We keep getting asked by landscapers, stonemasons and small workshops for something that carries heavy stuff across a yard and sets it down without a forklift. I want a radio-controlled tracked carrier with a flat deck and a small crane in our catalogue, about 200 a year. It's a middle-priced product: it has to look worth the money, but nobody will pay for luxury. We're steel fabricators, so no budget for moulds, castings or press tools, and one fitter should be able to put it together with ordinary hand tools.

The deck takes 700 kg, spread out, and sits no higher than half a metre. On level ground the hook lifts 50 kg at least 250 mm ahead of the tracks, and 25 kg at 700 mm or more. Give it 5 m of hook travel, because people lower things into pits. It drives at 3 km/h, turns on the spot, climbs 30 degrees with nothing on board, and runs an hour and a half with a full deck. Keep 120 mm clear between the tracks for stones and kerbs.

It has to go through a 1 m gate and, stowed, fit a trailer bed 1.9 m long. Keep it under 260 kg so a small trailer will take it. It lives in mud and rain, so IP55. Please use 48 V, to match our chargers, and the 180 mm wide, 72 mm pitch rubber track we already stock. If the radio drops out or somebody hits the stop, it must stop and stay put, on a slope too.

**Design reasoning**

**What the loads ask**

I plan with 205 kg for the machine. Adding up the pieces and fittings gives about 235 kg, so I check loads with that. With 700 kg on the deck the ground carries 935 x 9.81 = 9,170 N. At 6% rolling resistance and an effective sprocket radius of 137.5 mm, level travel takes 0.06 x 9,170 / 2 x 0.1375 = 38 N m a side. An empty machine on 30 degrees takes (0.5 + 0.05) x 2,305 / 2 x 0.1375 = 87 N m. The slope sizes the gears, and the hook's tipping moment sizes the layout.

**Where the crane stands**

A slewing crane needs a ring, a drive and another sealed joint, yet the tracks already turn the machine. I fix the jib and place the hook by driving.

A fixed jib that reaches 700 mm ahead would make the machine 2.0 m long from its tip to the stop knob, too long for the trailer. So the jib telescopes: a 60 x 40 x 3 tube slides in a 70 x 50 x 4 one over 500 mm, pinned by hand every 100 mm. Both are S355.

The machine tips about its front road wheels, 298 mm ahead of the middle. Its weight holds it with roughly 235 kg x 0.29 m = 68 kg m. The closed hook hangs 622 mm ahead of those wheels, so it tips at 109 kg. Fully out, the sliding tube takes about 4 kg m away and the lever is 1,122 mm: 57 kg. Both are over twice the ratings. A pedestal at the front would shorten the jib, but moving some 14 kg of pedestal and winch 0.95 m forward costs 13 kg m and leaves 88 kg. It goes at the rear.

The gear motors would also hold the machine down better at the rear. Their terminal boxes reach 385 mm above ground, though, and the pedestal's cross members come down to 359.5 mm. The drives go in the nose, and I accept the loss.

**Getting torque through a narrow hull**

The hull is 404 mm wide inside. A motor with brake is 222 mm long before any gear, so two in line across the hull don't fit. Worm reducers turn the motors lengthwise. They waste about a third of the power, but they are cheap and compact.

Twelve teeth at 72 mm move the machine 864 mm a turn, so 3 km/h is 58 rpm. A 1.5 kW, 3,000 rpm motor gives 4.8 N m, and 4.8 x 40 x 0.68 = 130 N m at the sprocket, with 175 N m for ten seconds. A size 50 reducer, rated around 80 N m, falls short on the slope. Size 63 carries about 130 N m at 2,000 rpm; I'll confirm that with the supplier. The floor steps down 12 mm ahead of the frame to make room for it.

Hung from the reducer alone, the sprocket would load its bearings on a 212 mm lever. A flange bearing on a boss welded to the wall therefore carries the track's pull, 81 mm from the sprocket's middle. With 1.5 kN of track tension plus the peak pull, the 25 mm shaft sees 2,800 N x 81 / 1,534 mm3 = 148 MPa in bending. The reducer still steadies the shaft's inner end with 2,800 x 81 / 131 = 1.7 kN, which its supplier has to confirm too. I choose 42CrMo4, quenched and tempered to 650 MPa. Fatigue at the collar's 0.8 mm fillet and the keyways still needs a sum before release. A 6 mm doubler spreads the load into the nose.

**Running gear without moulds**

At 3 km/h on rubber tracks I leave out bogies and their pivots. Each side has one 60 x 40 x 3 beam with four axles welded through it. Three 40 x 40 x 2 cross tubes join the sides. The laden weight acts 106 mm ahead of the middle one, so the front one takes about 59%: 0.59 x 9,170 / 2 x 150 mm / 3,470 mm3 = 117 MPa, against 235 for S235. Twisting over kerbs comes on top and must be calculated before release.

The twenty wheel discs, the idlers and the sprockets are HDPE, turned or milled from stock. HDPE grows when warm and would let go of a bearing, so the bearings sit in knurled aluminium hubs pressed into the plastic. Steel sleeves in the sprocket take the screws' preload. The idler's fork slides 60 mm in a box guide, pushed by an M16 screw.

**A dry box that is also the deck**

One 2.5 mm strip, bent six times, makes the front, floor and rear. Laser-cut walls close it, and everything is welded before powder coating. The 2.5 mm S355 lid rests on the walls and on two bearers. Its largest field is about 466 x 407 mm, and 700 kg spread over the part ahead of the pedestal presses with 0.0176 MPa: 0.352 x 0.0176 x 407² / 2.5² = 164 MPa. It sags by some 8 mm, with 13 mm to the highest cable.

The screws of the lid, the floor and the stop switch end in blind nuts, and those that hold the gear motors to the walls have bonded seals. The lid has a foam gasket, the shafts have lip seals, and the rear fittings have O-rings or a gasket. A membrane lets the hull breathe.

Two 48 V, 20 Ah packs sit side by side and lift out past the jib, 5 mm clear of it. Laden travel takes 2 x 38 x 6.07 = 461 W at the sprockets, or about 800 W from the packs with a motor efficiency of 85%. The brakes and the contactor take 44 W more. That gives 1,920 / 844 = 2.3 hours. Long leads are tied along the side walls. The winch sits on the fixed tube, so its cable never moves.

**Keeping the winch from tipping the machine**

The bought winch has a load brake and 8.5 m of 4 mm rope, but it is strong enough to overturn the machine. A sealed strain sensor under the jib's fixed tube, ahead of the pedestal's knee, therefore reads the jib's moment and stops hoisting and travel. Under the pedestal the deck's load would bend it too, and with a full deck it would act at about 43 kg, short of the 50 asked. It is set with a test weight to 55 kg closed. The sliding tube then presses on the fixed one's mouth with 1.13 times the load. Fully out it presses with 1.77 times the load and 3.5 kg more of its own weight, so there the sensor acts at (55 x 1.13 - 3.5) / 1.77 = 33 kg. At the knee's tip, 55 kg closed put 55 x 1.13 x 9.81 x 786 / 15,600 = 31 MPa into the fixed tube. Lowering stays free. A grooved sheave carries the rope round its first bend at the jib's tip; over a fixed eye it would rub.

The stop switch cuts one circuit that feeds the contactor's coil, the controller's enable input and two spring-applied brakes. Loss of the radio drops the contactor, and without the controller the brakes close too. Even without the worm's friction, 4 N m x 40 = 160 N m holds the 79 N m that gravity asks on 30 degrees, empty. With a full deck the same 160 N m holds on slopes up to about 14 degrees. It can be driven down steeper ones, so the brakes must grow to 8 N m: 8 x 40 = 320 N m against 0.5 x 9,170 / 2 x 0.1375 = 315 N m on 30 degrees. That is under 2% to spare on an unweighed mass, so whether the worm's friction adds enough to stop a moving machine has to be settled before the brake is chosen. The deck's opening passes the present gear motor with only 4 mm to spare lengthwise, so the room for a longer brake has to be worked out, together with the cross member and the leads behind it. The reducer has to be confirmed too: it must then hold 315 N m on a rating of about 130, and 2.3 kN at the shaft's inner end. The shaft then bends at 3,790 x 81 / 1,534 = 200 MPa.

**Assembly and service**

The hull is screwed to the welded undercarriage from below. Each gear motor goes in from above; its shaft, seal and bearing follow from outside and can be changed there. With the fork run in and the sprocket off, the track hangs over the wheels. The sprocket is then laid between the guide horns, drawn onto its hub and screwed tight. Pedestal, jib and winch go on last. The sensor's lead is moulded on, so the lid then slides off forward under the jib once more, while the lead is drawn through its gland and connected.

**Check against the brief**

- Deck: 700 kg met by calculation, for a spread load only. Height met, 410 mm, or 420 at the pedestal's plate.
- Hook: 50 kg at 285 mm and 25 kg at 785 mm ahead of the tracks, met on level ground, with a full deck too: the middle of the spread load lies behind the front road wheels, and the limiter still acts at 55 kg.
- Hook travel: met, 6 m.
- Speed: met, 3 km/h at 58 x 40 = 2,320 of the motor's 3,000 rpm.
- Turning on the spot: met empty, with 51 + 10 = 61 N m a side against 130. Missed fully laden on firm ground, where scrubbing alone asks 0.7 x 9,170 x 618 / (4 x 670) x 0.1375 = 204 N m a side against a 175 N m peak. It then steers in wide curves. Turning there takes 204 + 38 = 242 N m: does the buyer want larger drives for that, or will curves do?
- Slope of 30 degrees, empty: met by calculation, to be tested.
- An hour and a half laden: calculated at 2.3 hours, to be tested.
- Ground clearance: met, 135 mm.
- Gate: met, 886 mm over the idler axles. Trailer: met, 1.65 m stowed, from the hook to the sliding tube's tail.
- Mass: met at about 235 kg, to be weighed.
- IP55: to be tested. The winch motor sits outside with bare terminals, and neither it nor the two hand transmitters have a stated rating: the suppliers must confirm IP55, or they need covers. Stop and loss of radio: missed with a full deck on slopes over about 14 degrees until the larger brakes are in and the reducer is confirmed for them, and to be tested.
- 48 V and the stocked track: met.
- No moulds, castings or press tools: met. Hand-tool assembly: missed in part, since hubs, bearings and bushes need heat or a shop press. The workshop presses them in first, so the fitter gets finished wheels and sheaves. Price: not costed; parts and labour must be priced at 200 a year before release.

Weak spots remain. The sensor under the jib leaves only about 120 mm over the middle of the deck, so taller loads have to stand beside it. The hook always hangs at least 320 mm ahead of the deck and its seat rises only to 424 mm, so the crane can't load its own deck. Will the buyer take both? If not, the jib must stand higher and bring its hook back over the deck. There is no upper limit switch: a hook run up to the sheave is held only by the winch's current limit, at up to 2.4 kN. The jib's tip needs a switch that stops hoisting first, with a lead that follows the tube. Rope must be paid out before the jib is drawn out.

The larger brakes and the tip switch aren't in the model below yet. Next:

1. Add both; the release waits for them.
2. Get the answers on turning and on the jib over the deck, also before release.

design.py (build123d, millimetres) builds the pieces and their assembly, and ends with product, the parts list, where each made piece names the folder of its shop programs. Its other words: bodies: what moves as one, the first standing still; joins: how the copies of a body hold; joints: a tree, each at 0 in the pose drawn; stops: copies that meet at the end of a range; couples: gears, screws, belts and cables; followers: pushed along until they touch; cables: drawn only; order: each copy with the way it comes from, and how far; show: about six seconds of the product at work; bends: pressed aside as the other moves; carries: the load of its use; yearly: how many are made in a year; spec: the ratings, loads, sizes and flows of such a product; drives: what moves each axis; tools: tool points with their payload. Part 1 of 4:

FILE: design.py
"""Radio-controlled tracked crane chassis. The hook end is the front (-x); the left track is at -y."""
import math

from build123d import *


SIDES = (-1, 1)
SIDE_NAMES = ("left", "right")
BASE = (Align.CENTER, Align.CENTER, Align.MIN)
HANGS = (Align.CENTER, Align.CENTER, Align.MAX)
PITCH = {3: 0.5, 4: 0.7, 5: 0.8, 6: 1, 8: 1.25, 10: 1.5, 12: 1.75, 16: 2, 20: 2.5}  # ISO metric coarse
CORE = {3: 2.5, 5: 4.2, 6: 5, 8: 6.8, 10: 8.5, 12: 10.2, 16: 14}  # tap drills
CLEAR = {3: 3.4, 4: 4.5, 5: 5.5, 6: 6.6, 8: 9, 10: 11, 12: 13.5, 20: 21}  # clearance holes
WASHER = {8: (8.4, 16, 1.6), 10: (10.5, 20, 2), 20: (21, 37, 3)}  # ISO 7089: bore, outside, thickness
DRILL_POINT = 140
LEAD_IN, SEAT_LEAD_IN, ADAPTER_LEAD_IN = 0.8, 1, 0.4  # chamfers on turned steel, bearing seats and milled pilots
VENT_D = 5  # in every tube that welding shuts

# ---- Undercarriage frame
TRACK_Y = 335
WHEEL_Z, WHEEL_PITCH, FIRST_WHEEL_X = 115, 206, -298
WHEEL_XS = [FIRST_WHEEL_X + k * WHEEL_PITCH for k in range(4)]
BEAM_W, BEAM_H, BEAM_WALL, BEAM_OVER = 60, 40, 3, 40
BEAM_X = FIRST_WHEEL_X - BEAM_OVER
BEAM_L = WHEEL_XS[-1] + BEAM_OVER - BEAM_X
BEAM_TOP = WHEEL_Z + BEAM_H / 2
TUBE, TUBE_WALL = 40, 2
FRAME_Z = BEAM_TOP + TUBE / 2
CROSS_XS = [x + WHEEL_PITCH / 2 for x in WHEEL_XS[:-1]]
CROSS_L = 2 * TRACK_Y + BEAM_W - 4
MID_RAIL_L, END_RAIL_L = WHEEL_PITCH - TUBE, 145
MID_RAIL_XS = [x + TUBE / 2 for x in CROSS_XS[:-1]]
END_RAIL_XS = [CROSS_XS[0] - TUBE / 2 - END_RAIL_L, CROSS_XS[-1] + TUBE / 2]
END_TUBE_XS = [END_RAIL_XS[0] - TUBE / 2, END_RAIL_XS[1] + END_RAIL_L + TUBE / 2]
RAIL_ACCESS_D = 22  # lets the hull screw and its washer through the lower wall
POST, POST_WALL, POST_L = 60, 3, 180
ROLLER_X, ROLLER_Z = CROSS_XS[1] - TUBE / 2 - POST / 2, 289
GUIDE_X, GUIDE_L, GUIDE_H, GUIDE_WALL, GUIDE_Z = 132, 180, 50, 3, 259
GUIDE_POST_L = GUIDE_Z - GUIDE_H / 2 - BEAM_TOP
NUT_PLATE_T = 12
GUIDE_POST_XS = [GUIDE_X - NUT_PLATE_T + BEAM_H / 2, 318]
PLUG_HEAD = 5

# ---- Wheels
BEARING_BORE, BEARING_D, BEARING_RING = 20, 47, 28.6
WHEEL_BEARING_W, IDLER_BEARING_W = 20.6, 14  # one double-row 3204 in each disc, two 6204 in each idler
SEAT_D = BEARING_D - 0.03  # P7, still tight at 55 C; the thin aluminium hub closes the raceway by 0.01, for which the bearings are C3
WHEEL_HUB_D, KNURL_DEPTH = 56, 0.3  # the knurl stands as high as it is deep and bites 0.7 into the bore, which grows 0.3 at 55 C; it is drawn plain
WHEEL_BORE = WHEEL_HUB_D - 0.1
WHEEL_FLANGE_D, WHEEL_FLANGE_T = 64, 3  # takes the guide horns' push; it lies flush in the boss
WHEEL_CBORE_D = WHEEL_FLANGE_D + 0.4
SHOULDER_D = 40
WHEEL_D, WHEEL_RIM, WHEEL_W, WHEEL_EDGE = 160, 22, 30, 3
WHEEL_BOSS_D, WHEEL_BOSS_SLOPE, WHEEL_BOSS_R, WHEEL_WEB = 100, 4, 3, 3
WHEEL_GAP = 68  # between the two discs of a pair, for the guide horns
CIRCLIP_T, CIRCLIP_GROOVE_D, CIRCLIP_GROOVE_W = 1.75, 49.5, 1.85  # DIN 472, 47 mm
AXLE_HOLE, AXLE_EDGE = 27, 0.3  # the shoulder's flat reaches past the 25.6 that a 3204 asks
AXLE_D, JOURNAL_D = AXLE_HOLE - 0.2, BEARING_BORE - 0.01
AXLE_SHOULDER = WHEEL_GAP / 2 + WHEEL_WEB
AXLE_END = AXLE_SHOULDER + WHEEL_BEARING_W - 0.3  # short of the inner ring, so that the washer clamps it
AXLE_THREAD, AXLE_TAPPED, AXLE_DRILLED, WHEEL_SCREW_L = 12, 21, 26, 20
WHEEL_WASHER = (27, 13, 2.5)  # outside, bore, thickness

# ---- Idler and its fork
IDLER_X, IDLER_Z, IDLER_D, IDLER_W = 457, GUIDE_Z + 3, 200, 112  # the fork's back passes 3 above the rear guide post
IDLER_WAIST_D, IDLER_EDGE = 124, 2
IDLER_HUB_L = IDLER_BEARING_W + WHEEL_WEB
IDLER_SEAT = IDLER_HUB_L + 0.4  # room for the polyethylene to grow between its hubs
IDLER_BORE = 28  # the bore keeps the loose sleeve in line for the axle
FORK_X, FORK_W, FORK_H, FORK_T, FORK_TIP, FORK_R = 322, 150, 50, 10, 23, 10
FORK_GAP = FORK_W - 2 * FORK_T
FORK_REACH = IDLER_X - FORK_X - FORK_T
SLIDER_W, SLIDER_H, SLIDER_L, SLIDER_END_T = 50, 40, 162, 8  # inside the guide
SLIDER_X = FORK_X - SLIDER_L
STRIP_L, STRIP_W, STRIP_T = 150, 12, 2  # wear strips under and beside the slider leave 1 of play a side: it enters the least bore that EN 10219 allows
STRIP_SPAN = 26  # the guide is laid with its seam down, and the bead passes between the two lower strips
PLUG_WELD, PLUG_WELD_PITCH, SLIDER_END_STEP = (16, 5), 60, 1.5  # slots in the strips and a step round the end plate take their welds
SLIDER_OFFSET = STRIP_T / 2
SPACER_D, SPACER_BORE, SPACER_EDGE = 26.9, 20.5, 0.5  # 3/4 inch pipe
SLEEVE_L, SPACER_L = IDLER_W - 2 * IDLER_BEARING_W, (FORK_GAP - IDLER_W) / 2
IDLER_AXLE_L, IDLER_AXLE_THREADED, IDLER_AXLE_EDGE = 216, 34, 1.8
SPRING_WASHER = (33.6, 20.2, 4)  # DIN 127 B: outside, bore, thickness
TENSION_THREAD, TENSION_L = 16, 110
TENSION_RANGE = (GUIDE_X + GUIDE_L - FORK_X, 50)

# ---- Rubber track, 180 x 72 x 38
TRACK_W, LINKS, CARCASS, CORD_DEPTH, LUG_H = 180, 38, 19, 15.5, 16
TRACK_FLAT, TRACK_EDGE = 116, 12
LUG_FOOT = [(-28, 12), (28, 12), (20, 88), (-20, 88)]  # along the track, across it
LUG_TOP = [(-12.8, 19), (12.8, 19), (6.8, 76), (-6.8, 76)]
CORE_BAR_L, CORE_BAR_H = 22, 7
WINDOW_L, HORN_GAP = 40, 29
HORN_H, HORN_FOOT, HORN_TIP = 33, (34, 17), (15, 10)

# ---- Hull
HULL_L, HULL_W, WALL, BELLY_T, BEND_R = 1200, 410, 3, 2.5, 2.5
DECK_Z, LID_T, LID_THREAD, RECESS = 410, 2.5, 6, 4
HULL_Z, LID_Z = BEAM_TOP + TUBE, DECK_Z - LID_T
RIM_Z = LID_Z - RECESS  # the lid bears on the walls, the bearers and the blind nuts' heads
HULL_H, INSIDE_W, FLOOR_Z = LID_Z - HULL_Z, HULL_W - 2 * WALL, HULL_Z + BELLY_T
NOSE_CUT, TAIL_CUT = 50, 80
WELL_DEPTH, WELL_RUN, WELL_END = 12, 7, END_TUBE_XS[0] - TUBE / 2  # ahead of the frame the floor steps down under the reducers
HULL_PROFILE = [(-HULL_L / 2, HULL_H), (-HULL_L / 2, NOSE_CUT), (NOSE_CUT - HULL_L / 2, -WELL_DEPTH), (WELL_END - WELL_RUN, -WELL_DEPTH), (WELL_END, 0),
                (HULL_L / 2 - TAIL_CUT, 0), (HULL_L / 2, TAIL_CUT), (HULL_L / 2, HULL_H)]
RAIL_Y = (HULL_W - TUBE) / 2
HULL_SCREWS = [(x + length / 2, s * RAIL_Y) for xs, length in ((MID_RAIL_XS, MID_RAIL_L), (END_RAIL_XS, END_RAIL_L)) for x in xs for s in SIDES]
PAD, PAD_T, PANEL_THREAD = 30, 8, 6  # tapped pads on the floor
HULL_THREAD, FLOOR_NUT_D, FLOOR_NUT_L, FLOOR_NUT_TAPPED, FLOOR_NUT_DRILLED = 10, 25, 25, 16, 20  # blind, to keep water out
BLIND_NUT_HEAD_D, BLIND_NUT_HOLE, BLIND_NUT_L, BLIND_NUT_TAPPED, BLIND_NUT_DRILLED = 18, 14, 20, 12, 15  # likewise, for the lid, the stop switch and the panel over the well
BLIND_NUT_D, NUT_EDGE = BLIND_NUT_HOLE - 0.2, 0.5
RIM_W, RIM_T = 40, 4
RIM_L, OPENING_W = HULL_L - 2 * BELLY_T, INSIDE_W - 2 * RIM_W
RIM_Y = (INSIDE_W - RIM_W) / 2
MEMBER_XS = [-140, 415, 500]  # under the lid and under the pedestal
RIM_BAR_XS = [(RIM_W - RIM_L) / 2, MEMBER_XS[0], (RIM_L - RIM_W) / 2]
LID_SCREW_PITCH = 386
LID_SCREW_XS = [(k - 1.5) * LID_SCREW_PITCH for k in range(4)]
LID_SCREWS = [(x, s * RIM_Y) for x in LID_SCREW_XS for s in SIDES]
GASKET_T, GASKET_W, GASKET_GAP = 6.5, 8, 2  # soft foam (25 kPa), narrow enough for the thin lid to keep it squeezed between its screws
DRAIN_W, DRAIN_Y = 20, 180  # notches in the rear wall empty the recess outside the gasket
PLATE_L, PLATE_W, PLATE_T, PLATE_GAP = 244, 304, 16, 2
PLATE_X = (RIM_L - PLATE_L) / 2
NOTCH_X, NOTCH_W = PLATE_X - PLATE_L / 2 - PLATE_GAP, PLATE_W + 2 * PLATE_GAP
DOUBLER_X, WELD_WINDOW = 320, (32, 220)  # the deck plate is welded on from below, round the window and the winch gland's opening; the sensor gland's is too narrow to weld, so sealant closes its seam from below after the powder coat
DOUBLER_L = RIM_L / 2 - RIM_W - DOUBLER_X
BEARER_L, BEARER_W = 300, 12
BEARER_XS = [MEMBER_XS[0], DOUBLER_X + BEARER_W / 2]
GLAND_AT, GLAND_THREAD, GLAND_PITCH, GLAND_OPENING, WINCH_LEAD_D = (375, 130), 20, 1.5, 36, 12  # M20 x 1.5 cable entry
GLAND_FLATS, GLAND_H, GLAND_THREADED, GROMMET_L = 24, 24, 7, 8  # under the deck plate
SENSOR_GLAND_AT, SENSOR_GLAND, SENSOR_LEAD_D = (GLAND_AT[0], -GLAND_AT[1]), (12, 15, 18, 6), 4  # on top of the deck plate: thread, across flats, height, threaded length

# ---- Track drives
SPROCKET_X, SPROCKET_Z, SPROCKET_PHASE = -478, 240, 4
TEETH, SPROCKET_ROOT_R, SPROCKET_TIP_R, SPROCKET_T = 12, 122, 142, 25
TOOTH_FOOT, TOOTH_TIP, TOOTH_ROOT_R, TOOTH_TIP_R = 32, 16, 6.5, 4
SPROCKET_PCD, SPROCKET_SCREWS, SPROCKET_THREAD, SPROCKET_CBORE_D, SPROCKET_CBORE = 76, 6, 8, 17, 8
SPROCKET_HOLE, SPROCKET_SLEEVE_BORE = 13, 8.5  # steel sleeves take the screws' preload and pass the torque to the polyethylene
SPROCKET_SLEEVE_D, SPROCKET_SLEEVE_L = SPROCKET_HOLE + 0.1, SPROCKET_T - SPROCKET_CBORE
PILOT_D, PILOT_L, PILOT_POCKET = 50, 5, 8
HUB_PILOT_D = PILOT_D - 0.1
HUB_D, HUB_FLANGE_D, HUB_FLANGE_T, HUB_L, HUB_RECESS_D, HUB_RECESS = 45, 100, 12, 54, 34, 9
HUB_Y = TRACK_Y - SPROCKET_T / 2 + PILOT_L - HUB_L
SHAFT_BORE = 25  # keyed shaft from the reducer to the hub
SHAFT_D, SHAFT_EDGE, SHAFT_THREAD, SHAFT_TAPPED, SHAFT_DRILLED = SHAFT_BORE - 0.02, 1.3, 10, 21, 26
SHAFT_COLLAR_D, SHAFT_COLLAR_L, SHAFT_COLLAR_EDGE = 30, 30, 0.5  # the end bolt clamps the hub and the bearing's inner ring on it
SHAFT_FILLET, SHAFT_TAPER, SHAFT_SHORT = 0.8, 20, 1  # at the collar's face; behind the collar, degrees; the gap between the shaft's end and its washer
KEY_W, KEY_H, KEY_L, KEY_DEPTH, KEYWAY_TO = 8, 7, 40, 4, 15.8  # DIN 6885
KEYSEAT_W = KEY_W - 0.03  # P9
UCF_SIDE, UCF_BOLTS, UCF_FLANGE, UCF_HEIGHT, UCF_MIDDLE, UCF_LENGTH = 95, 70, 14, 27, 16, 35.8  # UCF205
UCF_SEAT, UCF_RING_D, UCF_RING_L, UCF_RING_EDGE, UCF_OUTER_W = 52, 33.7, 34.1, 1, 17
UCF_THREAD, REDUCER_THREAD, REDUCER_SCREWS, REDUCER_PHASE = 10, 8, 4, 45
UCF_Y = HUB_Y - UCF_LENGTH  # close behind the sprocket: the hub seats on the bearing's inner ring
WALL_BORE, WALL_DOUBLER_T, WALL_DOUBLER_END = 55, 6, -395  # spreads the track's pull into the nose, floor and rim
BOSS_D, BOSS_BORE, BOSS_SPIGOT, BOSS_FLANGE_T = 60, 38, 6, 10  # welded to the wall from both sides, for the flange bearing and the shaft seal
BOSS_SPIGOT_D, BOSS_Y = WALL_BORE - 0.2, HULL_W / 2 - BOSS_SPIGOT
BOSS_L = UCF_Y - BOSS_FLANGE_T + BOSS_SPIGOT - BOSS_Y
SEAL_D, SEAL_W, SEAL_SEAT = 40, 7, 7.5  # DIN 3760 AS 30 x 40 x 7 on the shaft's collar, its main lip toward the mud
MOUNT_PCD, MOUNT_SCREWS, MOUNT_THREAD, MOUNT_NOTCH = 92, 4, 8, 16  # the gear motor's own screws, from outside
THREAD_SEAL = (14, 8.7, 1)  # bonded seal under each: outside, bore, thickness
ADAPTER_Y = INSIDE_W / 2 - WALL_DOUBLER_T
ADAPTER_PILOT_D = BOSS_BORE - 0.1
ADAPTER, ADAPTER_T, ADAPTER_R, ADAPTER_BORE, ADAPTER_PILOT = 110, 20, 8, 33, 8
ADAPTER_RECESS, ADAPTER_CBORE_D, ADAPTER_CBORE = 3.5, 15, 10
REDUCER_CENTRES, REDUCER_RATIO, REDUCER_FACE, REDUCER_HUB = 63, 40, 53, 56  # size 63 worm reducer
REDUCER_SPIGOT, REDUCER_PCD, REDUCER_INPUT, REDUCER_BOX = 80, 95, 95, (144, 103, 174)
REDUCER_Y = ADAPTER_Y - ADAPTER_T - REDUCER_FACE
WORM_D, WORM_L, WORM_ROOM, WORM_WHEEL_D, WORM_WHEEL_W, OUTPUT_D = 27, 60, 100, 98, 30, 45
MOTOR_FRAME, MOTOR_L, MOTOR_FLANGE, MOTOR_SPIGOT, MOTOR_BOLTS = 110, 180, 12, 95, 92  # 110 frame
MOTOR_SHAFT_D, MOTOR_SHAFT_L, ROTOR_D, ROTOR_L = 19, 35, 54, 100
MOTOR_X, MOTOR_Z = SPROCKET_X + REDUCER_INPUT, SPROCKET_Z + REDUCER_CENTRES
TERMINAL_BOX, TERMINAL_BOX_END, SOCKET_H, SOCKET_L = (56, 32, 36), 134, 68, 14  # on top of the motor, with its sockets to the rear
MOTOR_SOCKETS = {"phases": (-12, 26), "Hall": (15, 16)}  # from the middle of the box, diameter
BRAKE_D, BRAKE_L, BRAKE_PCD, BRAKE_SCREWS, BRAKE_THREAD, BRAKE_TAPPED = 87, 42.3, 72, 3, 4, 12  # size 06 spring-applied brake on the motor's rear cover
BRAKE_FLANGE, BRAKE_DISC_D, BRAKE_DISC_T, BRAKE_HUB_D, BRAKE_HUB_L, BRAKE_SLEEVE_D, BRAKE_LEAD = 6, 62, 6, 24, 18, 8, 25
BRAKE_BORE, BRAKE_KEY_W, BRAKE_KEYWAY_TO, BRAKE_PHASE, BRAKE_GAP = 14, 5, 9.3, 90, 0.3
SHAFT_Y = REDUCER_Y - REDUCER_HUB  # this end floats in the worm wheel, so the flange bearing alone holds the shaft endways
SHAFT_L = HUB_Y + HUB_L - HUB_RECESS - SHAFT_SHORT - SHAFT_Y
SHAFT_SHOULDER = HUB_Y - UCF_RING_L - SHAFT_Y
SHAFT_TAPER_L = (SHAFT_COLLAR_D - SHAFT_D) / 2 / math.tan(math.radians(SHAFT_TAPER))
KEY_PLACES = [REDUCER_HUB, SHAFT_L - (HUB_L - HUB_RECESS) / 2]
END_WASHER = (28, 10.5, 4)  # hardened, DIN 6340: outside, bore, thickness

# ---- Pedestal and jib
FOOT, FOOT_T, FOOT_BOLTS, FOOT_THREAD = 205, 12, 144, 12
FOOT_WASHER = (25.4, 13, 3.4)  # wedge-locking pair: outside, bore, thickness
FOOT_Z = RIM_Z + PLATE_T
COLUMN, COLUMN_WALL, CAP_T = 80, 4, 6
JIB_Z, JIB_X, JIB_L, JIB_W, JIB_H, JIB_WALL = 590, -680, 1270, 50, 70, 4
COLUMN_Z = FOOT_Z + FOOT_T
COLUMN_L = JIB_Z - JIB_H / 2 - CAP_T - COLUMN_Z
RIB_T, RIB_FOOT, RIB_TIP, RIB_OFFSET = 6, 34, 5, 28
KNEE_T, KNEE_REACH, KNEE_FOOT, KNEE_TOE, KNEE_TIP = 6, 330, 48, 14, 5
COLLAR_L, COLLAR_W, COLLAR_H = 44, 60, 80
INNER_X, INNER_L, INNER_W, INNER_H, INNER_WALL, INNER_R = -848, 1548, 40, 60, 3, 6
JIB_TRAVEL, PIN_STEP = 500, 100
TAIL_CHAMFER = 2  # leads the inner tube back in between the side screws
PIN_X, PIN_D, PIN_HOLE = -535, 10, 10.5
INNER_PIN_HOLE = 13  # takes the pin wherever the inner tube lies in its play
PIN_REACH, PIN_TIP, PIN_HANDLE, PIN_BEND_R, PIN_DROOP, PIN_EDGE, CLIP_HOLE = 42, 42, 38, 15, 50, 1, 2.5
CLIP_Y = JIB_W / 2 + 3.5  # spring clip on the pin
SIDE_SCREW_X, SIDE_SCREW_GAP, SIDE_THREAD, JIB_SCREW_L = 464, 0.2, 10, 16
STOP_SCREW_X, STOP_SLOT_W, STOP_THREAD = 80, 11, 8  # under the jib
STOP_SLOT_L = JIB_TRAVEL + STOP_THREAD
EYE_X, EYE_WIRE, EYE_R, EYE_LEG, EYE_LEAN = -830, 8, 15, 22, 5  # the eye stands astride the fairlead sheave and only keeps a slack rope over its groove
EYE_Z = JIB_Z + INNER_H / 2 - INNER_R + (EYE_LEG + INNER_R) / math.cos(math.radians(EYE_LEAN)) + (INNER_W / 2 - INNER_R) * math.tan(math.radians(EYE_LEAN))  # its feet lie on the tube's corners
FAIRLEAD_Z, FAIRLEAD_D, FAIRLEAD_W, FAIRLEAD_ROPE_R = 607, 58, 14, 25  # in the inner tube's mouth, under the eye: it carries the rope round its first bend
FAIRLEAD_BUSH_BORE, FAIRLEAD_BUSH_D, FAIRLEAD_BUSH_L = 8, 12, 16
FAIRLEAD_BORE = FAIRLEAD_BUSH_D - 0.03
FAIRLEAD_HOLES, FAIRLEAD_MOUTH, FAIRLEAD_PRESS = (7, FAIRLEAD_BUSH_BORE), 9, 0.05  # in the left and right wall; the pin is pressed flush into both from the countersunk right, its thin end first
FAIRLEAD_PIN_D, FAIRLEAD_TIP_L, FAIRLEAD_TIP_EDGE = FAIRLEAD_BUSH_BORE - 0.06, 4, 0.6
FAIRLEAD_SPACER_D, FAIRLEAD_SPACER_BORE, FAIRLEAD_PLAY = 12, 8.2, 1.2  # bush and spacers enter the least bore that EN 10219 allows
FAIRLEAD_SPACER_L = (INNER_W - 2 * INNER_WALL - FAIRLEAD_BUSH_L - FAIRLEAD_PLAY) / 2
FAIRLEAD_SLOT_L, FAIRLEAD_SLOT_W = 54, 17  # in the tube's top, from its mouth
SHEAVE_X, SHEAVE_Z, SHEAVE_D, SHEAVE_W, SHEAVE_ROPE_R, GROOVE_R = -890, 566, 68, 22, 30, 2.5
GROOVE_FLARE = 30  # each flank of the sheave's groove
BUSH_BORE, BUSH_D, BUSH_L = 16, 22, 25  # bush and sleeve inside the sheave
SHEAVE_BORE = BUSH_D - 0.04
CHEEK_T, CHEEK_GAP, CHEEK_HOLE = 6, 26, 12.5
NOTCH = (INNER_X - SHEAVE_X, JIB_Z - INNER_H / 2 - SHEAVE_Z)
CHEEK_OUTLINE = [(*NOTCH, 0), (NOTCH[0], 42, 0), (-12, 50, 35), (-59, 4, 12), (-14, -40, 45), (76, -29, 18), (90, NOTCH[1], 4)]  # corner and radius, from the sheave
KEEPER_AT, KEEPER_D, KEEPER_BORE = (-41, 3), 10, CLEAR[6]
SHEAVE_SLEEVE_D, SHEAVE_SLEEVE_BORE, SLEEVE_EDGE = BUSH_BORE - 0.07, 12.2, 0.3

# ---- Winch, rope and hook
SEAT_L, SEAT_W, SEAT_T, SEAT_THREAD = 108, 130, 10, 8
WINCH_X, WINCH_AXIS = 450, 49
SEAT_Z = JIB_Z + JIB_H / 2
WINCH_Z = SEAT_Z + SEAT_T + WINCH_AXIS
WINCH_SCREWS = [(s * 43, y) for s in SIDES for y in (-38, 6)]
WINCH_W, WINCH_BASE_T, WINCH_END_Y, WINCH_END_T = 102, 4, -62, 5
WINCH_GEARS, WINCH_MOTOR_END, WINCH_MOTOR_D, WINCH_TERMINAL_Y = (27, 66), 194, 74, 180
WINCH_RATIO, TIE_RODS = 153, [(s * 35, 40) for s in SIDES]
WINCH_BOLTS, WINCH_BOLT_L, WINCH_KNOB_SEAT = [(0, s * 33) for s in SIDES], 135, 2
TIE_ROD_L = WINCH_GEARS[0] + 12 - WINCH_END_Y
DRUM_D, DRUM_FLANGE_D, DRUM_FLANGE_T, DRUM_ENDS = 32, 86, 5, (-54, 25)
ROPE_D, ROPE_L, COIL_R = 4, 6000, 26
HOOK_X, HOOK_Z = SHEAVE_X - SHEAVE_ROPE_R, 486
HOOK_EYE_R, HOOK_EYE_WIRE, FERRULE_Z, FERRULE_L = 14, 7, 40, 14
HOOK_SPINE = [(0, -15, 5), (-5, -26, 7), (-16, -37, 8.5), (-20, -51, 9), (-13, -65, 9), (3, -71, 8.5), (20, -65, 7), (29, -51, 5.5), (31, -37, 4), (34, -27, 2.5)]  # from the eye, with the radius there

# ---- Electrics
BATTERY, BATTERY_R, BATTERY_X, BATTERY_Y = (260, 128, 178), 4, 152, 94  # two packs, which lift straight out on either side of the jib
TRAY_T, TRAY_LIP, TRAY_PLAY, TRAY_RELIEF = 2, 20, 2, 6
TRAY_WINDOW = (220, 88, 10)  # length, width, corner: the pack stands on the ledge round it
LINER_W, LINER_T = 15, 3  # foam inside the tray's lips, squeezed by a third
BATTERY_Z = FLOOR_Z + TRAY_T
BATTERY_TOP = BATTERY_Z + BATTERY[2]
BATTERY_PLUS, BATTERY_MINUS, CHARGE_PORT = (-110, -40), (-75, 40), (110, 40)
STRAP_W, STRAP_T, STRAP_SPAN, STRAP_FOOT = 30, 2.5, 272, 30
STRAP_PAD, STRAP_GAP = (200, STRAP_W, 6), 4  # foam, squeezed by a third
STRAP_HOLES = [(s * (STRAP_SPAN + STRAP_FOOT + 6) / 2, 0) for s in SIDES]
STRAP_SCREWS = [(BATTERY_X + x, s * BATTERY_Y) for s in SIDES for x, _ in STRAP_HOLES]
PANEL_Z, PANEL_T = FLOOR_Z + PAD_T, 6
PANEL_TOP = PANEL_Z + PANEL_T
DRIVE_PANEL_X, DRIVE_PANEL_W = (-150, -18), 300
POWER_PANEL_X, POWER_PANEL_W = (-500, -172), 128  # between the gear motors; both panels lie under the lid's opening
DRIVE_PANEL_SCREWS = [(x, s * 96) for x in (-105, -65) for s in SIDES]
POWER_PANEL_SCREWS = [(x, s * 53) for x in (POWER_PANEL_X[0] + PAD / 2, POWER_PANEL_X[1] - PAD / 2) for s in SIDES]
PANEL_POSTS = [p for p in POWER_PANEL_SCREWS if p[0] < WELL_END]  # blind nuts that stand in the well, level with the pads
PANEL_PADS = [p for p in DRIVE_PANEL_SCREWS + POWER_PANEL_SCREWS + STRAP_SCREWS if p not in PANEL_POSTS]
UNIT_THREAD, BOARD_THREAD = 5, 3
LUG_T, STUD_H = 4, 12  # mounting lugs and terminal studs of the electric units
CONTROLLER, CONTROLLER_AT, CONTROLLER_HOLES = (120, 170, 55), (-85, 0), [(x, y) for x in (-45, 45) for y in (-93, 93)]
MAIN_FUSE, MAIN_FUSE_AT, MAIN_FUSE_HOLES = (84, 32, 26), (-78, -126), [(-50, 0), (50, 0)]
RECEIVER, RECEIVER_AT, RECEIVER_HOLES = (44, 26, 15), (-85, 126), [(-30, 0), (30, 0)]
CONTACTOR_D, CONTACTOR_H, CONTACTOR_AT, CONTACTOR_HOLES = 54, 60, (-205, 0), [(0, -35), (0, 35)]
FUSE_BLOCK, FUSE_BLOCK_AT, FUSE_BLOCK_HOLES = (32, 76, 26), (-262, 0), [(0, -46), (0, 46)]
WINCH_BOX, WINCH_BOX_AT, WINCH_BOX_HOLES = (66, 76, 50), (-322, 0), [(0, -46), (0, 46)]
LIMITER, LIMITER_AT, LIMITER_HOLES = (36, 60, 30), (-478, 0), [(0, -38), (0, 38)]
SENSOR, SENSOR_BOX, SENSOR_SPAN, SENSOR_OUTLET = (100, 20, 8), (44, 20, 8), 80, 16  # between two lugs under the jib's fixed tube, which the hook's load bends and the deck's doesn't
SENSOR_X, SENSOR_Z = -30, JIB_Z - JIB_H / 2 - PAD_T  # ahead of the knee and the stop screw
BOARD, BOARD_AT, BOARD_HOLE, STANDOFF_H = (90, 86, 1.6), (-410, 0), 3.2, 8
BOARD_HOLES = [(x, y) for x in (-40, 40) for y in (-38, 38)]
BOARD_PLUGS = {"contactor": (0, -18), "supply": (-12, 36), "receiver": (14, 36), "limiter": (-39, 6),
               "stop": (-24, -37), "left brake": (-12, -37), "right brake": (0, -37), "controller": (20, -37)}
BOARD_Z = PANEL_TOP + STANDOFF_H
STOP_CUTOUT_R = 3
STOP_Z, STOP_BODY, STOP_CUTOUT, STOP_BOLTS, STOP_STROKE = 340, (64, 50, 62), (66, 52), 88, 8
STOP_GROOVE, STOP_GASKET = (3, 1.5), (1.9, 2)  # width and height: the flange seats on the wall and squeezes its gasket by a quarter
STOP_FLANGE_T, STOP_STEM_D, STOP_KNOB_D, STOP_KNOB = 4, 30, 58, (33, 53)
CHARGE_AT, CHARGE_THREAD, AERIAL_AT, AERIAL_THREAD = (105, 300), 20, (-105, 300), 12  # on the rear wall: y, z
BREATHER_AT, BREATHER_THREAD, SOCKET_DEPTH = (0, 280), 12, 22
PANEL_PLAY = 0.5  # of their holes over their threads, of which the powder coat takes 0.16
O_RING_CORD, O_RING_GROOVE = 1.5, (2, 1.2)  # under each cap on the rear wall, squeezed 20%
CABLE_CLIP_XS, CABLE_CLIP_ZS = (30, 145, 260), (256, 300, 345)  # three runs on each side wall
KNEE_CLIP_XS, KNEE_CLIP_Z = (200, 300), 538  # the sensor's lead lies against the knee, where the battery lifts out past it
CABLE_CLIP_BASE, CABLE_CLIP_BORE, CABLE_CLIP_T = 25, 12, 2

# ---- Radios on the deck
TRANSMITTER, TRANSMITTER_AT, TRANSMITTER_TURN = (165, 158, 44), (-448, -34), 4
GIMBALS, GIMBAL_D, GIMBAL_DEPTH = [(18, s * 45) for s in SIDES], 48, 7
DISPLAY, DISPLAY_X = (42, 72), -48
RADIO_KNOB_AT, RADIO_SWITCHES, RADIO_SWITCH = (62, 26), [(58, -52), (58, 52), (-11, 0), (18, 0)], (14, 12, 6)
RADIO_KEYS, RADIO_TRIMS = [(DISPLAY_X + x, s * 42) for x in (-10, 10) for s in SIDES], [(x, s * y, turn) for x, y, turn in ((-16, 45, 90), (18, 11, 0)) for s in SIDES]
RADIO_SEAM_Z, RADIO_SEAM, RADIO_SOCKET_X = 24, 0.8, -35
HANDLE_Y, HANDLE_Z, HANDLE_D, HANDLE_SEAT = 42, 12, 4, 8
HANDSET, HANDSET_AT, HANDSET_TURN = (98, 40, 20), (-438, -160), 21


# ================================================================ shared features
def box_section(w, h, wall, r=None):
    """Hollow section across X: w along Y, h along Z."""
    r = r or 2 * wall
    with BuildSketch(Plane.YZ) as section:
        RectangleRounded(w, h, r)
        RectangleRounded(w - 2 * wall, h - 2 * wall, r - wall, mode=Mode.SUBTRACT)
    return section.sketch


def rounded_outline(corners, plane=Plane.XY):
    """Polygon from (x, y, radius) corners."""
    with BuildSketch(plane) as outline:
        Polygon(*[c[:2] for c in corners], align=None)
        for x, y, r in corners:
            if r:
                fillet(outline.vertices().sort_by_distance((x, y, 0))[0], r)
    return outline.sketch


def folded_faces(outside, t, r):
    """Corners (x, y, radius) of both faces of a sheet that follows a polyline and whose metal lies to its left; r is the inner bend radius."""
    points = [Vector(p) for p in outside]
    ways = [(b - a).normalized() for a, b in zip(points, points[1:])]
    lefts = [Vector(-w.Y, w.X) for w in ways]
    shifts = [lefts[0], *((a + b) / (1 + a.dot(b)) for a, b in zip(lefts, lefts[1:])), lefts[-1]]
    turns = [0, *(math.copysign(1, a.cross(b).Z) for a, b in zip(ways, ways[1:])), 0]
    near = [(p.X, p.Y, {0: 0, 1: r + t, -1: r}[k]) for p, k in zip(points, turns)]
    far = [(p.X + t * s.X, p.Y + t * s.Y, {0: 0, 1: r, -1: r + t}[k]) for p, s, k in zip(points, shifts, turns)]
    return near, far


def folded_section(outside, t, r, plane):
    near, far = folded_faces(outside, t, r)
    return rounded_outline(near + far[::-1], plane)


def blind_thread(d, tapped, drilled):
    """Tapped blind hole from z = 0 downward, with the drill's point."""
    point = CORE[d] / 2 / math.tan(math.radians(DRILL_POINT / 2))
    with BuildPart() as hole:
        with BuildSketch(Plane.XZ):
            Polygon((0, 0), (0, -drilled - point), (CORE[d] / 2, -drilled), (CORE[d] / 2, -tapped), (d / 2, -tapped), (d / 2, 0), align=None)
        revolve(axis=Axis.Z)
    return hole.part


def ring(d, bore, length, edge=0):
    with BuildPart() as part:
        Cylinder(d / 2, length, align=BASE)
        Hole(bore / 2)
        if edge:
            chamfer(part.edges().filter_by(GeomType.CIRCLE), edge)
    return part.part


def shifted(at, points):
    return [(at[0] + x, at[1] + y) for x, y in points]


def circle_of(pcd, count, start=0):
    return [(pcd / 2 * math.cos(a), pcd / 2 * math.sin(a)) for a in (math.radians(start + 360 * k / count) for k in range(count))]


def square_of(side):
    return [(a * side / 2, b * side / 2) for a in SIDES for b in SIDES]


# ================================================================ undercarriage frame
def make_cross_tube():
    with BuildPart() as tube:
        extrude(box_section(TUBE, TUBE, TUBE_WALL), CROSS_L)
    return tube.part


def make_end_tube():
    with BuildPart() as tube:
        extrude(box_section(TUBE, TUBE, TUBE_WALL), HULL_W)
    return tube.part


def rail(length):
    with BuildPart() as tube:
        extrude(box_section(TUBE, TUBE, TUBE_WALL), length)
        with Locations((length / 2, 0, 0)):
            Cylinder(CLEAR[HULL_THREAD] / 2, TUBE, align=BASE, mode=Mode.SUBTRACT)
            Cylinder(RAIL_ACCESS_D / 2, TUBE, align=HANGS, mode=Mode.SUBTRACT)
    return tube.part


def make_middle_rail():
    return rail(MID_RAIL_L)


def make_end_rail():
    return rail(END_RAIL_L)


def make_track_beam():
    with BuildPart() as beam:
        extrude(box_section(BEAM_W, BEAM_H, BEAM_WALL), BEAM_L)
        with Locations(Plane.XZ), Locations(*[(x - BEAM_X, 0) for x in WHEEL_XS]):
            Hole(AXLE_HOLE / 2)
    return beam.part


def make_roller_post():
    with BuildPart() as post:
        extrude(box_section(POST, POST, POST_WALL), POST_L)
        with Locations(Plane.XZ), Locations((ROLLER_Z - BEAM_TOP, 0)):
            Hole(AXLE_HOLE / 2)
    return post.part


def make_guide_post():
    with BuildPart() as post:
        extrude(box_section(BEAM_W, BEAM_H, BEAM_WALL), GUIDE_POST_L)
        with Locations(Plane.XZ), Locations((GUIDE_POST_L / 4, 0)):
            Cylinder(VENT_D / 2, BEAM_W, align=BASE, mode=Mode.SUBTRACT)
    return post.part


def make_idler_guide():
    with BuildPart() as guide:
        extrude(box_section(BEAM_W, GUIDE_H, GUIDE_WALL), GUIDE_L)
    return guide.part


def make_nut_plate():
    with BuildPart() as plate:
        with BuildSketch():
            RectangleRounded(BEAM_W, GUIDE_H, 2 * GUIDE_WALL)
        extrude(amount=NUT_PLATE_T)
        Hole(TENSION_THREAD / 2)
    return plate.part


def make_wheel_axle():
    with BuildPart() as axle:
        Cylinder(JOURNAL_D / 2, 2 * AXLE_END)
        Cylinder(AXLE_D / 2, 2 * AXLE_SHOULDER)
        chamfer(axle.edges().filter_by(GeomType.CIRCLE).group_by(SortBy.RADIUS)[-1], AXLE_EDGE)
        chamfer(axle.edges().group_by(Axis.Z)[0] + axle.edges().group_by(Axis.Z)[-1], LEAD_IN)
        with Locations((0, 0, AXLE_END), Location((0, 0, -AXLE_END), (180, 0, 0))):
            add(blind_thread(AXLE_THREAD, AXLE_TAPPED, AXLE_DRILLED), mode=Mode.SUBTRACT)
    return axle.part


# ================================================================ wheels and tensioners
def make_road_wheel():
    """Road wheel and top roller: the face toward the guide horns is z = 0."""
    rim, boss = WHEEL_D / 2, WHEEL_BOSS_D / 2
    with BuildPart() as wheel:
        revolve(rounded_outline([(0, 0, 0), (rim, 0, WHEEL_EDGE), (rim, WHEEL_RIM, WHEEL_EDGE), (boss, WHEEL_RIM, WHEEL_BOSS_R), (boss - WHEEL_BOSS_SLOPE, WHEEL_W, WHEEL_BOSS_R), (0, WHEEL_W, 0)], Plane.XZ), Axis.Z)
        with Locations((0, 0, WHEEL_W)):
            Hole(WHEEL_CBORE_D / 2, WHEEL_FLANGE_T)
        with Locations((0, 0, WHEEL_W - WHEEL_FLANGE_T)):
            CounterSinkHole(WHEEL_BORE / 2, WHEEL_BORE / 2 + SEAT_LEAD_IN, counter_sink_angle=90)
    return wheel.part


def knurled_hub(length):
    """A cup for one bearing; its web is at z = 0."""
    with BuildPart() as hub:
        Cylinder(WHEEL_HUB_D / 2, length, align=BASE)
        chamfer(hub.edges().group_by(Axis.Z)[0], SEAT_LEAD_IN)
        with Locations((0, 0, length)):
            CounterBoreHole(SHOULDER_D / 2, SEAT_D / 2, length - WHEEL_WEB)
        chamfer(hub.edges().group_by(Axis.Z)[-1].sort_by(SortBy.RADIUS)[0], SEAT_LEAD_IN)
    return hub.part


def make_wheel_hub():
    with BuildPart() as hub:
        add(knurled_hub(WHEEL_W))
        with Locations((0, 0, WHEEL_W - WHEEL_FLANGE_T)):
            add(ring(WHEEL_FLANGE_D, WHEEL_HUB_D, WHEEL_FLANGE_T))
        with Locations((0, 0, WHEEL_WEB + WHEEL_BEARING_W)):
            Cylinder(CIRCLIP_GROOVE_D / 2, CIRCLIP_GROOVE_W, align=BASE, mode=Mode.SUBTRACT)
    return hub.part


def make_idler_hub():
    return knurled_hub(IDLER_HUB_L)


def make_idler():
    rim, waist = IDLER_D / 2, IDLER_WAIST_D / 2
    half = [(rim, IDLER_W / 2, IDLER_EDGE), (rim, WHEEL_GAP / 2, 0), (waist, WHEEL_GAP / 2, 0)]
    with BuildPart() as idler:
        revolve(rounded_outline([(0, IDLER_W / 2, 0), *half, *[(r, -z, e) for r, z, e in half[::-1]], (0, -IDLER_W / 2, 0)][::-1], Plane.XZ), Axis.Z)
        with Locations((0, 0, IDLER_W / 2), Location((0, 0, -IDLER_W / 2), (180, 0, 0))):
            CounterBoreHole(IDLER_BORE / 2, WHEEL_BORE / 2, IDLER_SEAT)
        chamfer([e for e in idler.edges().filter_by(GeomType.CIRCLE) if e.radius < WHEEL_BORE and abs(e.center().Z) > IDLER_W / 2 - 1], SEAT_LEAD_IN)
    return idler.part


def make_idler_axle():
    with BuildPart() as axle:
        Cylinder(JOURNAL_D / 2, IDLER_AXLE_L)
        chamfer(axle.edges().filter_by(GeomType.CIRCLE), IDLER_AXLE_EDGE)
    return axle.part


def make_idler_sleeve():
    return ring(SPACER_D, SPACER_BORE, SLEEVE_L, SPACER_EDGE)


def make_idler_spacer():
    return ring(SPACER_D, SPACER_BORE, SPACER_L, SPACER_EDGE)


def make_fork_back():
    with BuildPart() as back:
        Box(FORK_W, FORK_H, FORK_T, align=BASE)
    return back.part


def make_fork_arm():
    """The axle's hole is the origin."""
    h = FORK_H / 2
    with BuildPart() as arm:
        extrude(rounded_outline([(-FORK_REACH, -h, 0), (FORK_TIP, -h, FORK_R), (FORK_TIP, h, FORK_R), (-FORK_REACH, h, 0)]), FORK_T)
        Hole(SPACER_BORE / 2)
    return arm.part


def make_fork_slider():
    with BuildPart() as slider:
        extrude(box_section(SLIDER_W, SLIDER_H, GUIDE_WALL), SLIDER_L)
        with Locations((SLIDER_L / 2, 0, 0)):
            Cylinder(VENT_D / 2, SLIDER_W, rotation=(-90, 0, 0), align=BASE, mode=Mode.SUBTRACT)
    return slider.part


def make_wear_strip():
    """Plug-welded to the slider and ground flush."""
    with BuildPart() as strip:
        Box(STRIP_L, STRIP_W, STRIP_T, align=BASE)
        with BuildSketch(), GridLocations(PLUG_WELD_PITCH, 0, 3, 1):
            SlotOverall(*PLUG_WELD)
        extrude(amount=STRIP_T, mode=Mode.SUBTRACT)
    return strip.part


def make_slider_end():
    """Takes the tension screw's tip, and stays clear of the guide all round."""
    with BuildPart() as end:
        with BuildSketch():
            RectangleRounded(SLIDER_W - 2 * SLIDER_END_STEP, SLIDER_H - 2 * SLIDER_END_STEP, 2 * GUIDE_WALL - SLIDER_END_STEP)
        extrude(amount=SLIDER_END_T)
    return end.part


# ================================================================ track
TRACK_WHEELS = [(SPROCKET_X, SPROCKET_Z, SPROCKET_ROOT_R), (ROLLER_X, ROLLER_Z, WHEEL_D / 2), (IDLER_X, IDLER_Z, IDLER_D / 2), (WHEEL_XS[-1], WHEEL_Z, WHEEL_D / 2), (WHEEL_XS[0], WHEEL_Z, WHEEL_D / 2)]


def track_line(depth):
    """Edges of the closed line that lies this deep in the track, from the sprocket over the top to the rear."""
    pairs = list(zip(TRACK_WHEELS, TRACK_WHEELS[1:] + TRACK_WHEELS[:1]))
    normals = [math.atan2(b[1] - a[1], b[0] - a[0]) + math.acos((a[2] - b[2]) / math.dist(a[:2], b[:2])) for a, b in pairs]

    def on(wheel, angle):
        return wheel[0] + (wheel[2] + depth) * math.cos(angle), 0, wheel[1] + (wheel[2] + depth) * math.sin(angle)

    edges = []
    for (a, b), now, then in zip(pairs, normals, normals[1:] + normals[:1]):
        edges += [Edge.make_line(on(a, now), on(b, now)), Edge.make_three_point_arc(on(b, now), on(b, now - (now - then) % math.tau / 2), on(b, then))]
    return edges


def track_places(shift):
    """A place on the inner face for each link, z outward; with no shift a core bar lies between two sprocket teeth."""
    edges = track_line(CORD_DEPTH)
    total = sum(e.length for e in edges)
    leaves = edges[0] @ 0
    wrapped = math.radians(180 + SPROCKET_PHASE - 180 / TEETH) - math.atan2(leaves.Z - SPROCKET_Z, leaves.X - SPROCKET_X)
    places = []
    for k in range(LINKS):
        s = ((k + shift) * total / LINKS - wrapped * (SPROCKET_ROOT_R + CORD_DEPTH)) % total
        for edge in edges:
            if s <= edge.length:
                break
            s -= edge.length
        way = edge % (s / edge.length)
        out = Vector(-way.Z, 0, way.X)
        places.append(Location(Plane(edge @ (s / edge.length) - out * CORD_DEPTH, x_dir=way, z_dir=out)))
    return places

def track_link():
    """Two tread lugs, the core bar between them and two guide horns."""
    sunk = 4
    with BuildPart() as link:
        with BuildSketch(Plane.XY.offset(CARCASS - sunk)):
            Polygon(*LUG_FOOT, align=None)
        with BuildSketch(Plane.XY.offset(CARCASS + LUG_H)):
            Polygon(*LUG_TOP, align=None)
        loft(ruled=True)
        for z, (length, width) in ((sunk, HORN_FOOT), (-HORN_H, HORN_TIP)):
            with BuildSketch(Plane.XY.offset(z)), Locations((0, (HORN_GAP + HORN_FOOT[1]) / 2)):
                Rectangle(length, width)
        loft(ruled=True)
        with Locations((0, 0, sunk / 2)):
            Box(CORE_BAR_L, 2 * HORN_GAP, CARCASS + CORE_BAR_H - sunk / 2, align=BASE)
        mirror(about=Plane.XZ)
    return link.part


def make_track():
    """As it lies on the wheels; its middle plane is y = 0."""
    line = track_line(0)
    edge, flat = TRACK_W / 2, TRACK_FLAT / 2
    with BuildPart() as track:
        with BuildSketch(Plane(line[0] @ 0, x_dir=(0, 1, 0), z_dir=line[0] % 0)):
            Polygon((-flat, 0), (flat, 0), (edge, CARCASS - TRACK_EDGE), (edge, CARCASS), (-edge, CARCASS), (-edge, CARCASS - TRACK_EDGE), align=None)
        sweep(path=Wire(line))
        with Locations(*track_places(0.5)):
            Box(WINDOW_L, HORN_GAP - 1, 3 * CARCASS, mode=Mode.SUBTRACT)  # the sprocket's teeth reach through
        with Locations(*track_places(0)):
            add(track_link())
        Box(2 * HULL_L, HULL_W, LUG_H, align=HANGS, mode=Mode.SUBTRACT)  # the ground presses the lugs flat
    return track.part


# ================================================================ track drives
def make_sprocket():
    """The face on the hub is z = 0."""
    foot = math.sqrt(SPROCKET_ROOT_R ** 2 - (TOOTH_FOOT / 2) ** 2)
    with BuildPart() as sprocket:
        with BuildSketch() as outline:
            Circle(SPROCKET_ROOT_R)
            with PolarLocations(0, TEETH):
                Polygon((foot, -TOOTH_FOOT / 2), (SPROCKET_TIP_R, -TOOTH_TIP / 2), (SPROCKET_TIP_R, TOOTH_TIP / 2), (foot, TOOTH_FOOT / 2), align=None)
            fillet([v for v in outline.vertices() if Vector(v).length < SPROCKET_ROOT_R + 1], TOOTH_ROOT_R)
            fillet([v for v in outline.vertices() if Vector(v).length > SPROCKET_TIP_R], TOOTH_TIP_R)
        extrude(amount=SPROCKET_T)
        Cylinder(PILOT_D / 2, PILOT_POCKET, align=BASE, mode=Mode.SUBTRACT)  # centres on the hub
        with Locations((0, 0, SPROCKET_T)), PolarLocations(SPROCKET_PCD / 2, SPROCKET_SCREWS):
            CounterBoreHole(SPROCKET_HOLE / 2, SPROCKET_CBORE_D / 2, SPROCKET_CBORE)
    return sprocket.part


def make_sprocket_sleeve():
    return ring(SPROCKET_SLEEVE_D, SPROCKET_SLEEVE_BORE, SPROCKET_SLEEVE_L, SLEEVE_EDGE)


def make_sprocket_hub():
    flange = HUB_L - PILOT_L - HUB_FLANGE_T
    with BuildPart() as hub:
        Cylinder(HUB_D / 2, flange, align=BASE)
        with Locations((0, 0, flange)):
            Cylinder(HUB_FLANGE_D / 2, HUB_FLANGE_T, align=BASE)
            Cylinder(HUB_PILOT_D / 2, HUB_FLANGE_T + PILOT_L, align=BASE)
        with Locations((0, 0, HUB_L)):
            CounterBoreHole(SHAFT_BORE / 2, HUB_RECESS_D / 2, HUB_RECESS)
        rims = hub.edges().filter_by(GeomType.CIRCLE)
        chamfer(rims.group_by(Axis.Z)[0] + rims.group_by(Axis.Z)[-1] + rims.group_by(SortBy.RADIUS)[-1], LEAD_IN)
        Box(KEYWAY_TO, KEY_W, HUB_L, align=(Align.MIN, Align.CENTER, Align.MIN), mode=Mode.SUBTRACT)
        with PolarLocations(SPROCKET_PCD / 2, SPROCKET_SCREWS):
            Hole(SPROCKET_THREAD / 2)
    return hub.part


def make_drive_shaft():
    """The end in the reducer is z = 0."""
    r, collar, back = SHAFT_D / 2, SHAFT_COLLAR_D / 2, SHAFT_SHOULDER - SHAFT_COLLAR_L
    outline = [(0, 0, 0), (r, 0, 0), (r, back - SHAFT_TAPER_L, 0), (collar, back, 0), (collar, SHAFT_SHOULDER, 0), (r, SHAFT_SHOULDER, SHAFT_FILLET), (r, SHAFT_L, 0), (0, SHAFT_L, 0)]
    with BuildPart() as shaft:
        revolve(rounded_outline(outline, Plane.XZ), Axis.Z)
        chamfer(shaft.edges().group_by(Axis.Z)[0] + shaft.edges().group_by(Axis.Z)[-1], SHAFT_EDGE)
        chamfer(shaft.edges().filter_by(GeomType.CIRCLE).group_by(SortBy.RADIUS)[-1].sort_by(Axis.Z)[-1], SHAFT_COLLAR_EDGE)
        with BuildSketch(Plane.YZ.offset(SHAFT_BORE / 2 - KEY_DEPTH)), Locations(*[(0, z) for z in KEY_PLACES]):
            SlotOverall(KEY_L, KEYSEAT_W, rotation=90)
        extrude(amount=KEY_DEPTH, mode=Mode.SUBTRACT)
        with Locations((0, 0, SHAFT_L)):
            add(blind_thread(SHAFT_THREAD, SHAFT_TAPPED, SHAFT_DRILLED), mode=Mode.SUBTRACT)
    return shaft.part


def make_reducer_adapter():
    """The face on the reducer is z = 0; the pilot on the other face enters the bearing boss."""
    with BuildPart() as adapter:
        with BuildSketch():
            RectangleRounded(ADAPTER, ADAPTER, ADAPTER_R)
        extrude(amount=ADAPTER_T)
        with Locations((0, 0, ADAPTER_T)):
            with PolarLocations(REDUCER_PCD / 2, REDUCER_SCREWS, REDUCER_PHASE):
                CounterBoreHole(CLEAR[REDUCER_THREAD] / 2, ADAPTER_CBORE_D / 2, ADAPTER_CBORE)
            Cylinder(ADAPTER_PILOT_D / 2, ADAPTER_PILOT, align=BASE)
        chamfer(adapter.edges().group_by(Axis.Z)[-1], ADAPTER_LEAD_IN)
        Hole(ADAPTER_BORE / 2)
        Cylinder(REDUCER_SPIGOT / 2, ADAPTER_RECESS, align=BASE, mode=Mode.SUBTRACT)  # spigot of the size 63 reducer
        chamfer(adapter.edges().group_by(Axis.Z)[0].filter_by(GeomType.CIRCLE).sort_by(SortBy.RADIUS)[-1], ADAPTER_LEAD_IN)
        with PolarLocations(MOUNT_PCD / 2, MOUNT_SCREWS):
            Hole(MOUNT_THREAD / 2)
    return adapter.part


def make_bearing_boss():
    """The end in the wall is z = 0; the shaft seal sits in the other."""
    with BuildPart() as boss:
        Cylinder(BOSS_SPIGOT_D / 2, BOSS_L, align=BASE)
        with Locations((0, 0, BOSS_SPIGOT)):
            Cylinder(BOSS_D / 2, BOSS_L - 2 * BOSS_SPIGOT, align=BASE)
        with Locations((0, 0, BOSS_L)):
            CounterBoreHole(BOSS_BORE / 2, SEAL_D / 2, SEAL_SEAT)
        rims = boss.edges().filter_by(GeomType.CIRCLE).group_by(Axis.Z)
        chamfer(rims[0] + rims[-1], LEAD_IN)
    return boss.part


def make_bearing_flange():
    """Its notches let the gear motor's screws and their key through."""
    with BuildPart() as flange:
        with BuildSketch():
            RectangleRounded(UCF_SIDE, UCF_SIDE, (UCF_SIDE - UCF_BOLTS) / 2)
            with PolarLocations((MOUNT_PCD + MOUNT_NOTCH) / 2, MOUNT_SCREWS):
                SlotCenterToCenter(MOUNT_NOTCH, MOUNT_NOTCH, mode=Mode.SUBTRACT)
        extrude(amount=BOSS_FLANGE_T)
        Hole(WALL_BORE / 2)
        with Locations(*square_of(UCF_BOLTS)):
            Hole(UCF_THREAD / 2)
    return flange.part


def make_shaft_seal():
    """The closed face is z = 0."""
    r, h, w = SHAFT_COLLAR_D / 2, (SEAL_D - SHAFT_COLLAR_D) / 2, SEAL_W
    case = [(0.93, 0), (1, 0.1), (1, 0.9), (0.93, 1), (0.76, 1), (0.72, 0.95), (0.72, 0.28)]
    lips = [(0.3, 0.28), (0.3, 0.56), (0.4, 0.66), (0.36, 0.88), (0.23, 0.95), (0, 0.72), (0.2, 0.28), (0.2, 0.18), (0, 0.1), (0, 0.04), (0.22, 0)]
    with BuildPart() as seal:
        with BuildSketch(Plane.XZ):
            Polygon(*[(r + a * h, b * w) for a, b in case], *[(r + a * w, b * w) for a, b in lips], align=None)
        revolve(axis=Axis.Z)
    return seal.part


def make_flange_bearing_housing():
    hub_d = 68
    with BuildPart() as housing:
        with BuildSketch():
            RectangleRounded(UCF_SIDE, UCF_SIDE, (UCF_SIDE - UCF_BOLTS) / 2)
        extrude(amount=UCF_FLANGE)
        fillet(housing.edges().group_by(Axis.Z)[-1], 1.5)
        with Locations((0, 0, UCF_FLANGE)):
            Cone(hub_d / 2 - 0.5, 0.46 * hub_d, UCF_HEIGHT - UCF_FLANGE, align=BASE)
        with Locations(Location((0, 0, (UCF_FLANGE + UCF_HEIGHT) / 2 + 1), (90, 0, 0))):  # grease nipple
            Cylinder(3.5, hub_d / 2 + 4, align=BASE)
            Cylinder(2.2, hub_d / 2 + 8, align=BASE)
        with Locations((0, 0, UCF_MIDDLE)):
            Sphere(UCF_SEAT / 2 + 0.05, mode=Mode.SUBTRACT)
        Box(UCF_SEAT + 0.1, UCF_OUTER_W + 0.6, UCF_MIDDLE, align=BASE, mode=Mode.SUBTRACT)  # the insert goes in here, on edge
        Cylinder(0.42 * UCF_SIDE, 0.7 * UCF_FLANGE, mode=Mode.SUBTRACT)
        with Locations(*square_of(UCF_BOLTS)):
            Hole(6)
    return housing.part


def make_flange_bearing_outer_ring():
    with BuildPart() as outer:
        Sphere(UCF_SEAT / 2)
        Cylinder(UCF_SEAT, UCF_OUTER_W, mode=Mode.INTERSECT)
        Hole(UCF_RING_D / 2 + 0.05)
        with Locations(*[(0, 0, s * UCF_OUTER_W / 2) for s in SIDES]):
            Cylinder(0.2 * UCF_RING_D + 0.3 * UCF_SEAT, 2.4, mode=Mode.SUBTRACT)  # the seals lie a little deep
    return outer.part


def make_flange_bearing_inner_ring():
    with BuildPart() as inner:
        Cylinder(UCF_RING_D / 2, UCF_RING_L, align=BASE)
        chamfer(inner.edges().filter_by(GeomType.CIRCLE), 0.6)
        Hole(SHAFT_BORE / 2)
        chamfer(inner.edges().filter_by(GeomType.CIRCLE).group_by(SortBy.RADIUS)[0], UCF_RING_EDGE)
        for turn in (-100, 20):  # grub screws
            side = Pos(0, 0, UCF_RING_L - 5) * Rot(0, 0, turn) * Pos(UCF_RING_D / 2, 0, 0) * Rot(0, 90, 0)
            with Locations(side):
                Cylinder(3, 1.6, mode=Mode.SUBTRACT)
            with BuildSketch(Plane(side)):
                RegularPolygon(1.5, 6, major_radius=False)
            extrude(amount=-3, mode=Mode.SUBTRACT)
    return inner.part


def make_reducer_case():
    """The output axis is Y, the worm lies above it along X. Of the eight M8 holes in each face, only four are used and drawn"""
    length, width, height = REDUCER_BOX
    worm_axis = Plane.YZ.shift_origin((0, 0, REDUCER_CENTRES))
    with BuildPart() as case:
        with Locations((0, 0, (height - length) / 2)):
            Box(length, width, height)
        fillet(case.edges().filter_by(Axis.Y), 10)
        with Locations(*[(x, 0, height - length / 2) for x in range(-50, 51, 10)]):
            Box(5, width, 10, mode=Mode.SUBTRACT)  # cooling fins
        with Locations(Plane.XZ):
            Cylinder(REDUCER_PCD / 2 + 8, 2 * REDUCER_FACE)
            Cylinder(REDUCER_SPIGOT / 2 - 0.02, 2 * REDUCER_HUB)
        with Locations(worm_axis):
            Cylinder(34, REDUCER_INPUT, align=BASE)
        with BuildSketch(worm_axis.offset(REDUCER_INPUT)):
            RectangleRounded(MOTOR_FRAME, MOTOR_FRAME, 8)
            with Locations(*square_of(MOTOR_BOLTS)):
                Circle(8 / 2, mode=Mode.SUBTRACT)
        extrude(amount=-MOTOR_FLANGE)
        with Locations(Plane.XZ):
            Cylinder(WORM_WHEEL_D / 2 + 5, WORM_WHEEL_W + 16, mode=Mode.SUBTRACT)  # oil bath
            Hole(OUTPUT_D / 2 + 0.03)  # 6009 bearings and lip seals
        for s in SIDES:
            with Locations(Plane((0, s * REDUCER_FACE, 0), x_dir=(1, 0, 0), z_dir=(0, s, 0))), PolarLocations(REDUCER_PCD / 2, REDUCER_SCREWS, REDUCER_PHASE):
                Cylinder(REDUCER_THREAD / 2, 14, align=HANGS, mode=Mode.SUBTRACT)
        with Locations(worm_axis):
            Cylinder(WORM_D / 2 + 5, WORM_ROOM, mode=Mode.SUBTRACT)
            Cylinder(10.03, length - 4, mode=Mode.SUBTRACT)
            Cylinder(15.03, REDUCER_INPUT, align=BASE, mode=Mode.SUBTRACT)
        with Locations(worm_axis.offset(REDUCER_INPUT)):
            Cylinder(MOTOR_SPIGOT / 2, 4, align=HANGS, mode=Mode.SUBTRACT)
    return case.part


def make_worm_wheel():
    with BuildPart() as wheel:
        Cylinder(OUTPUT_D / 2, 2 * REDUCER_HUB)
        Cylinder(WORM_WHEEL_D / 2, WORM_WHEEL_W)
        Cylinder(OUTPUT_D / 2 + 5, WORM_WHEEL_W + 15.9)  # shoulders for its bearings
        Hole(SHAFT_BORE / 2)
        Box(KEYWAY_TO, KEY_W, 2 * REDUCER_HUB, align=(Align.MIN, Align.CENTER, Align.CENTER), mode=Mode.SUBTRACT)
    return wheel.part
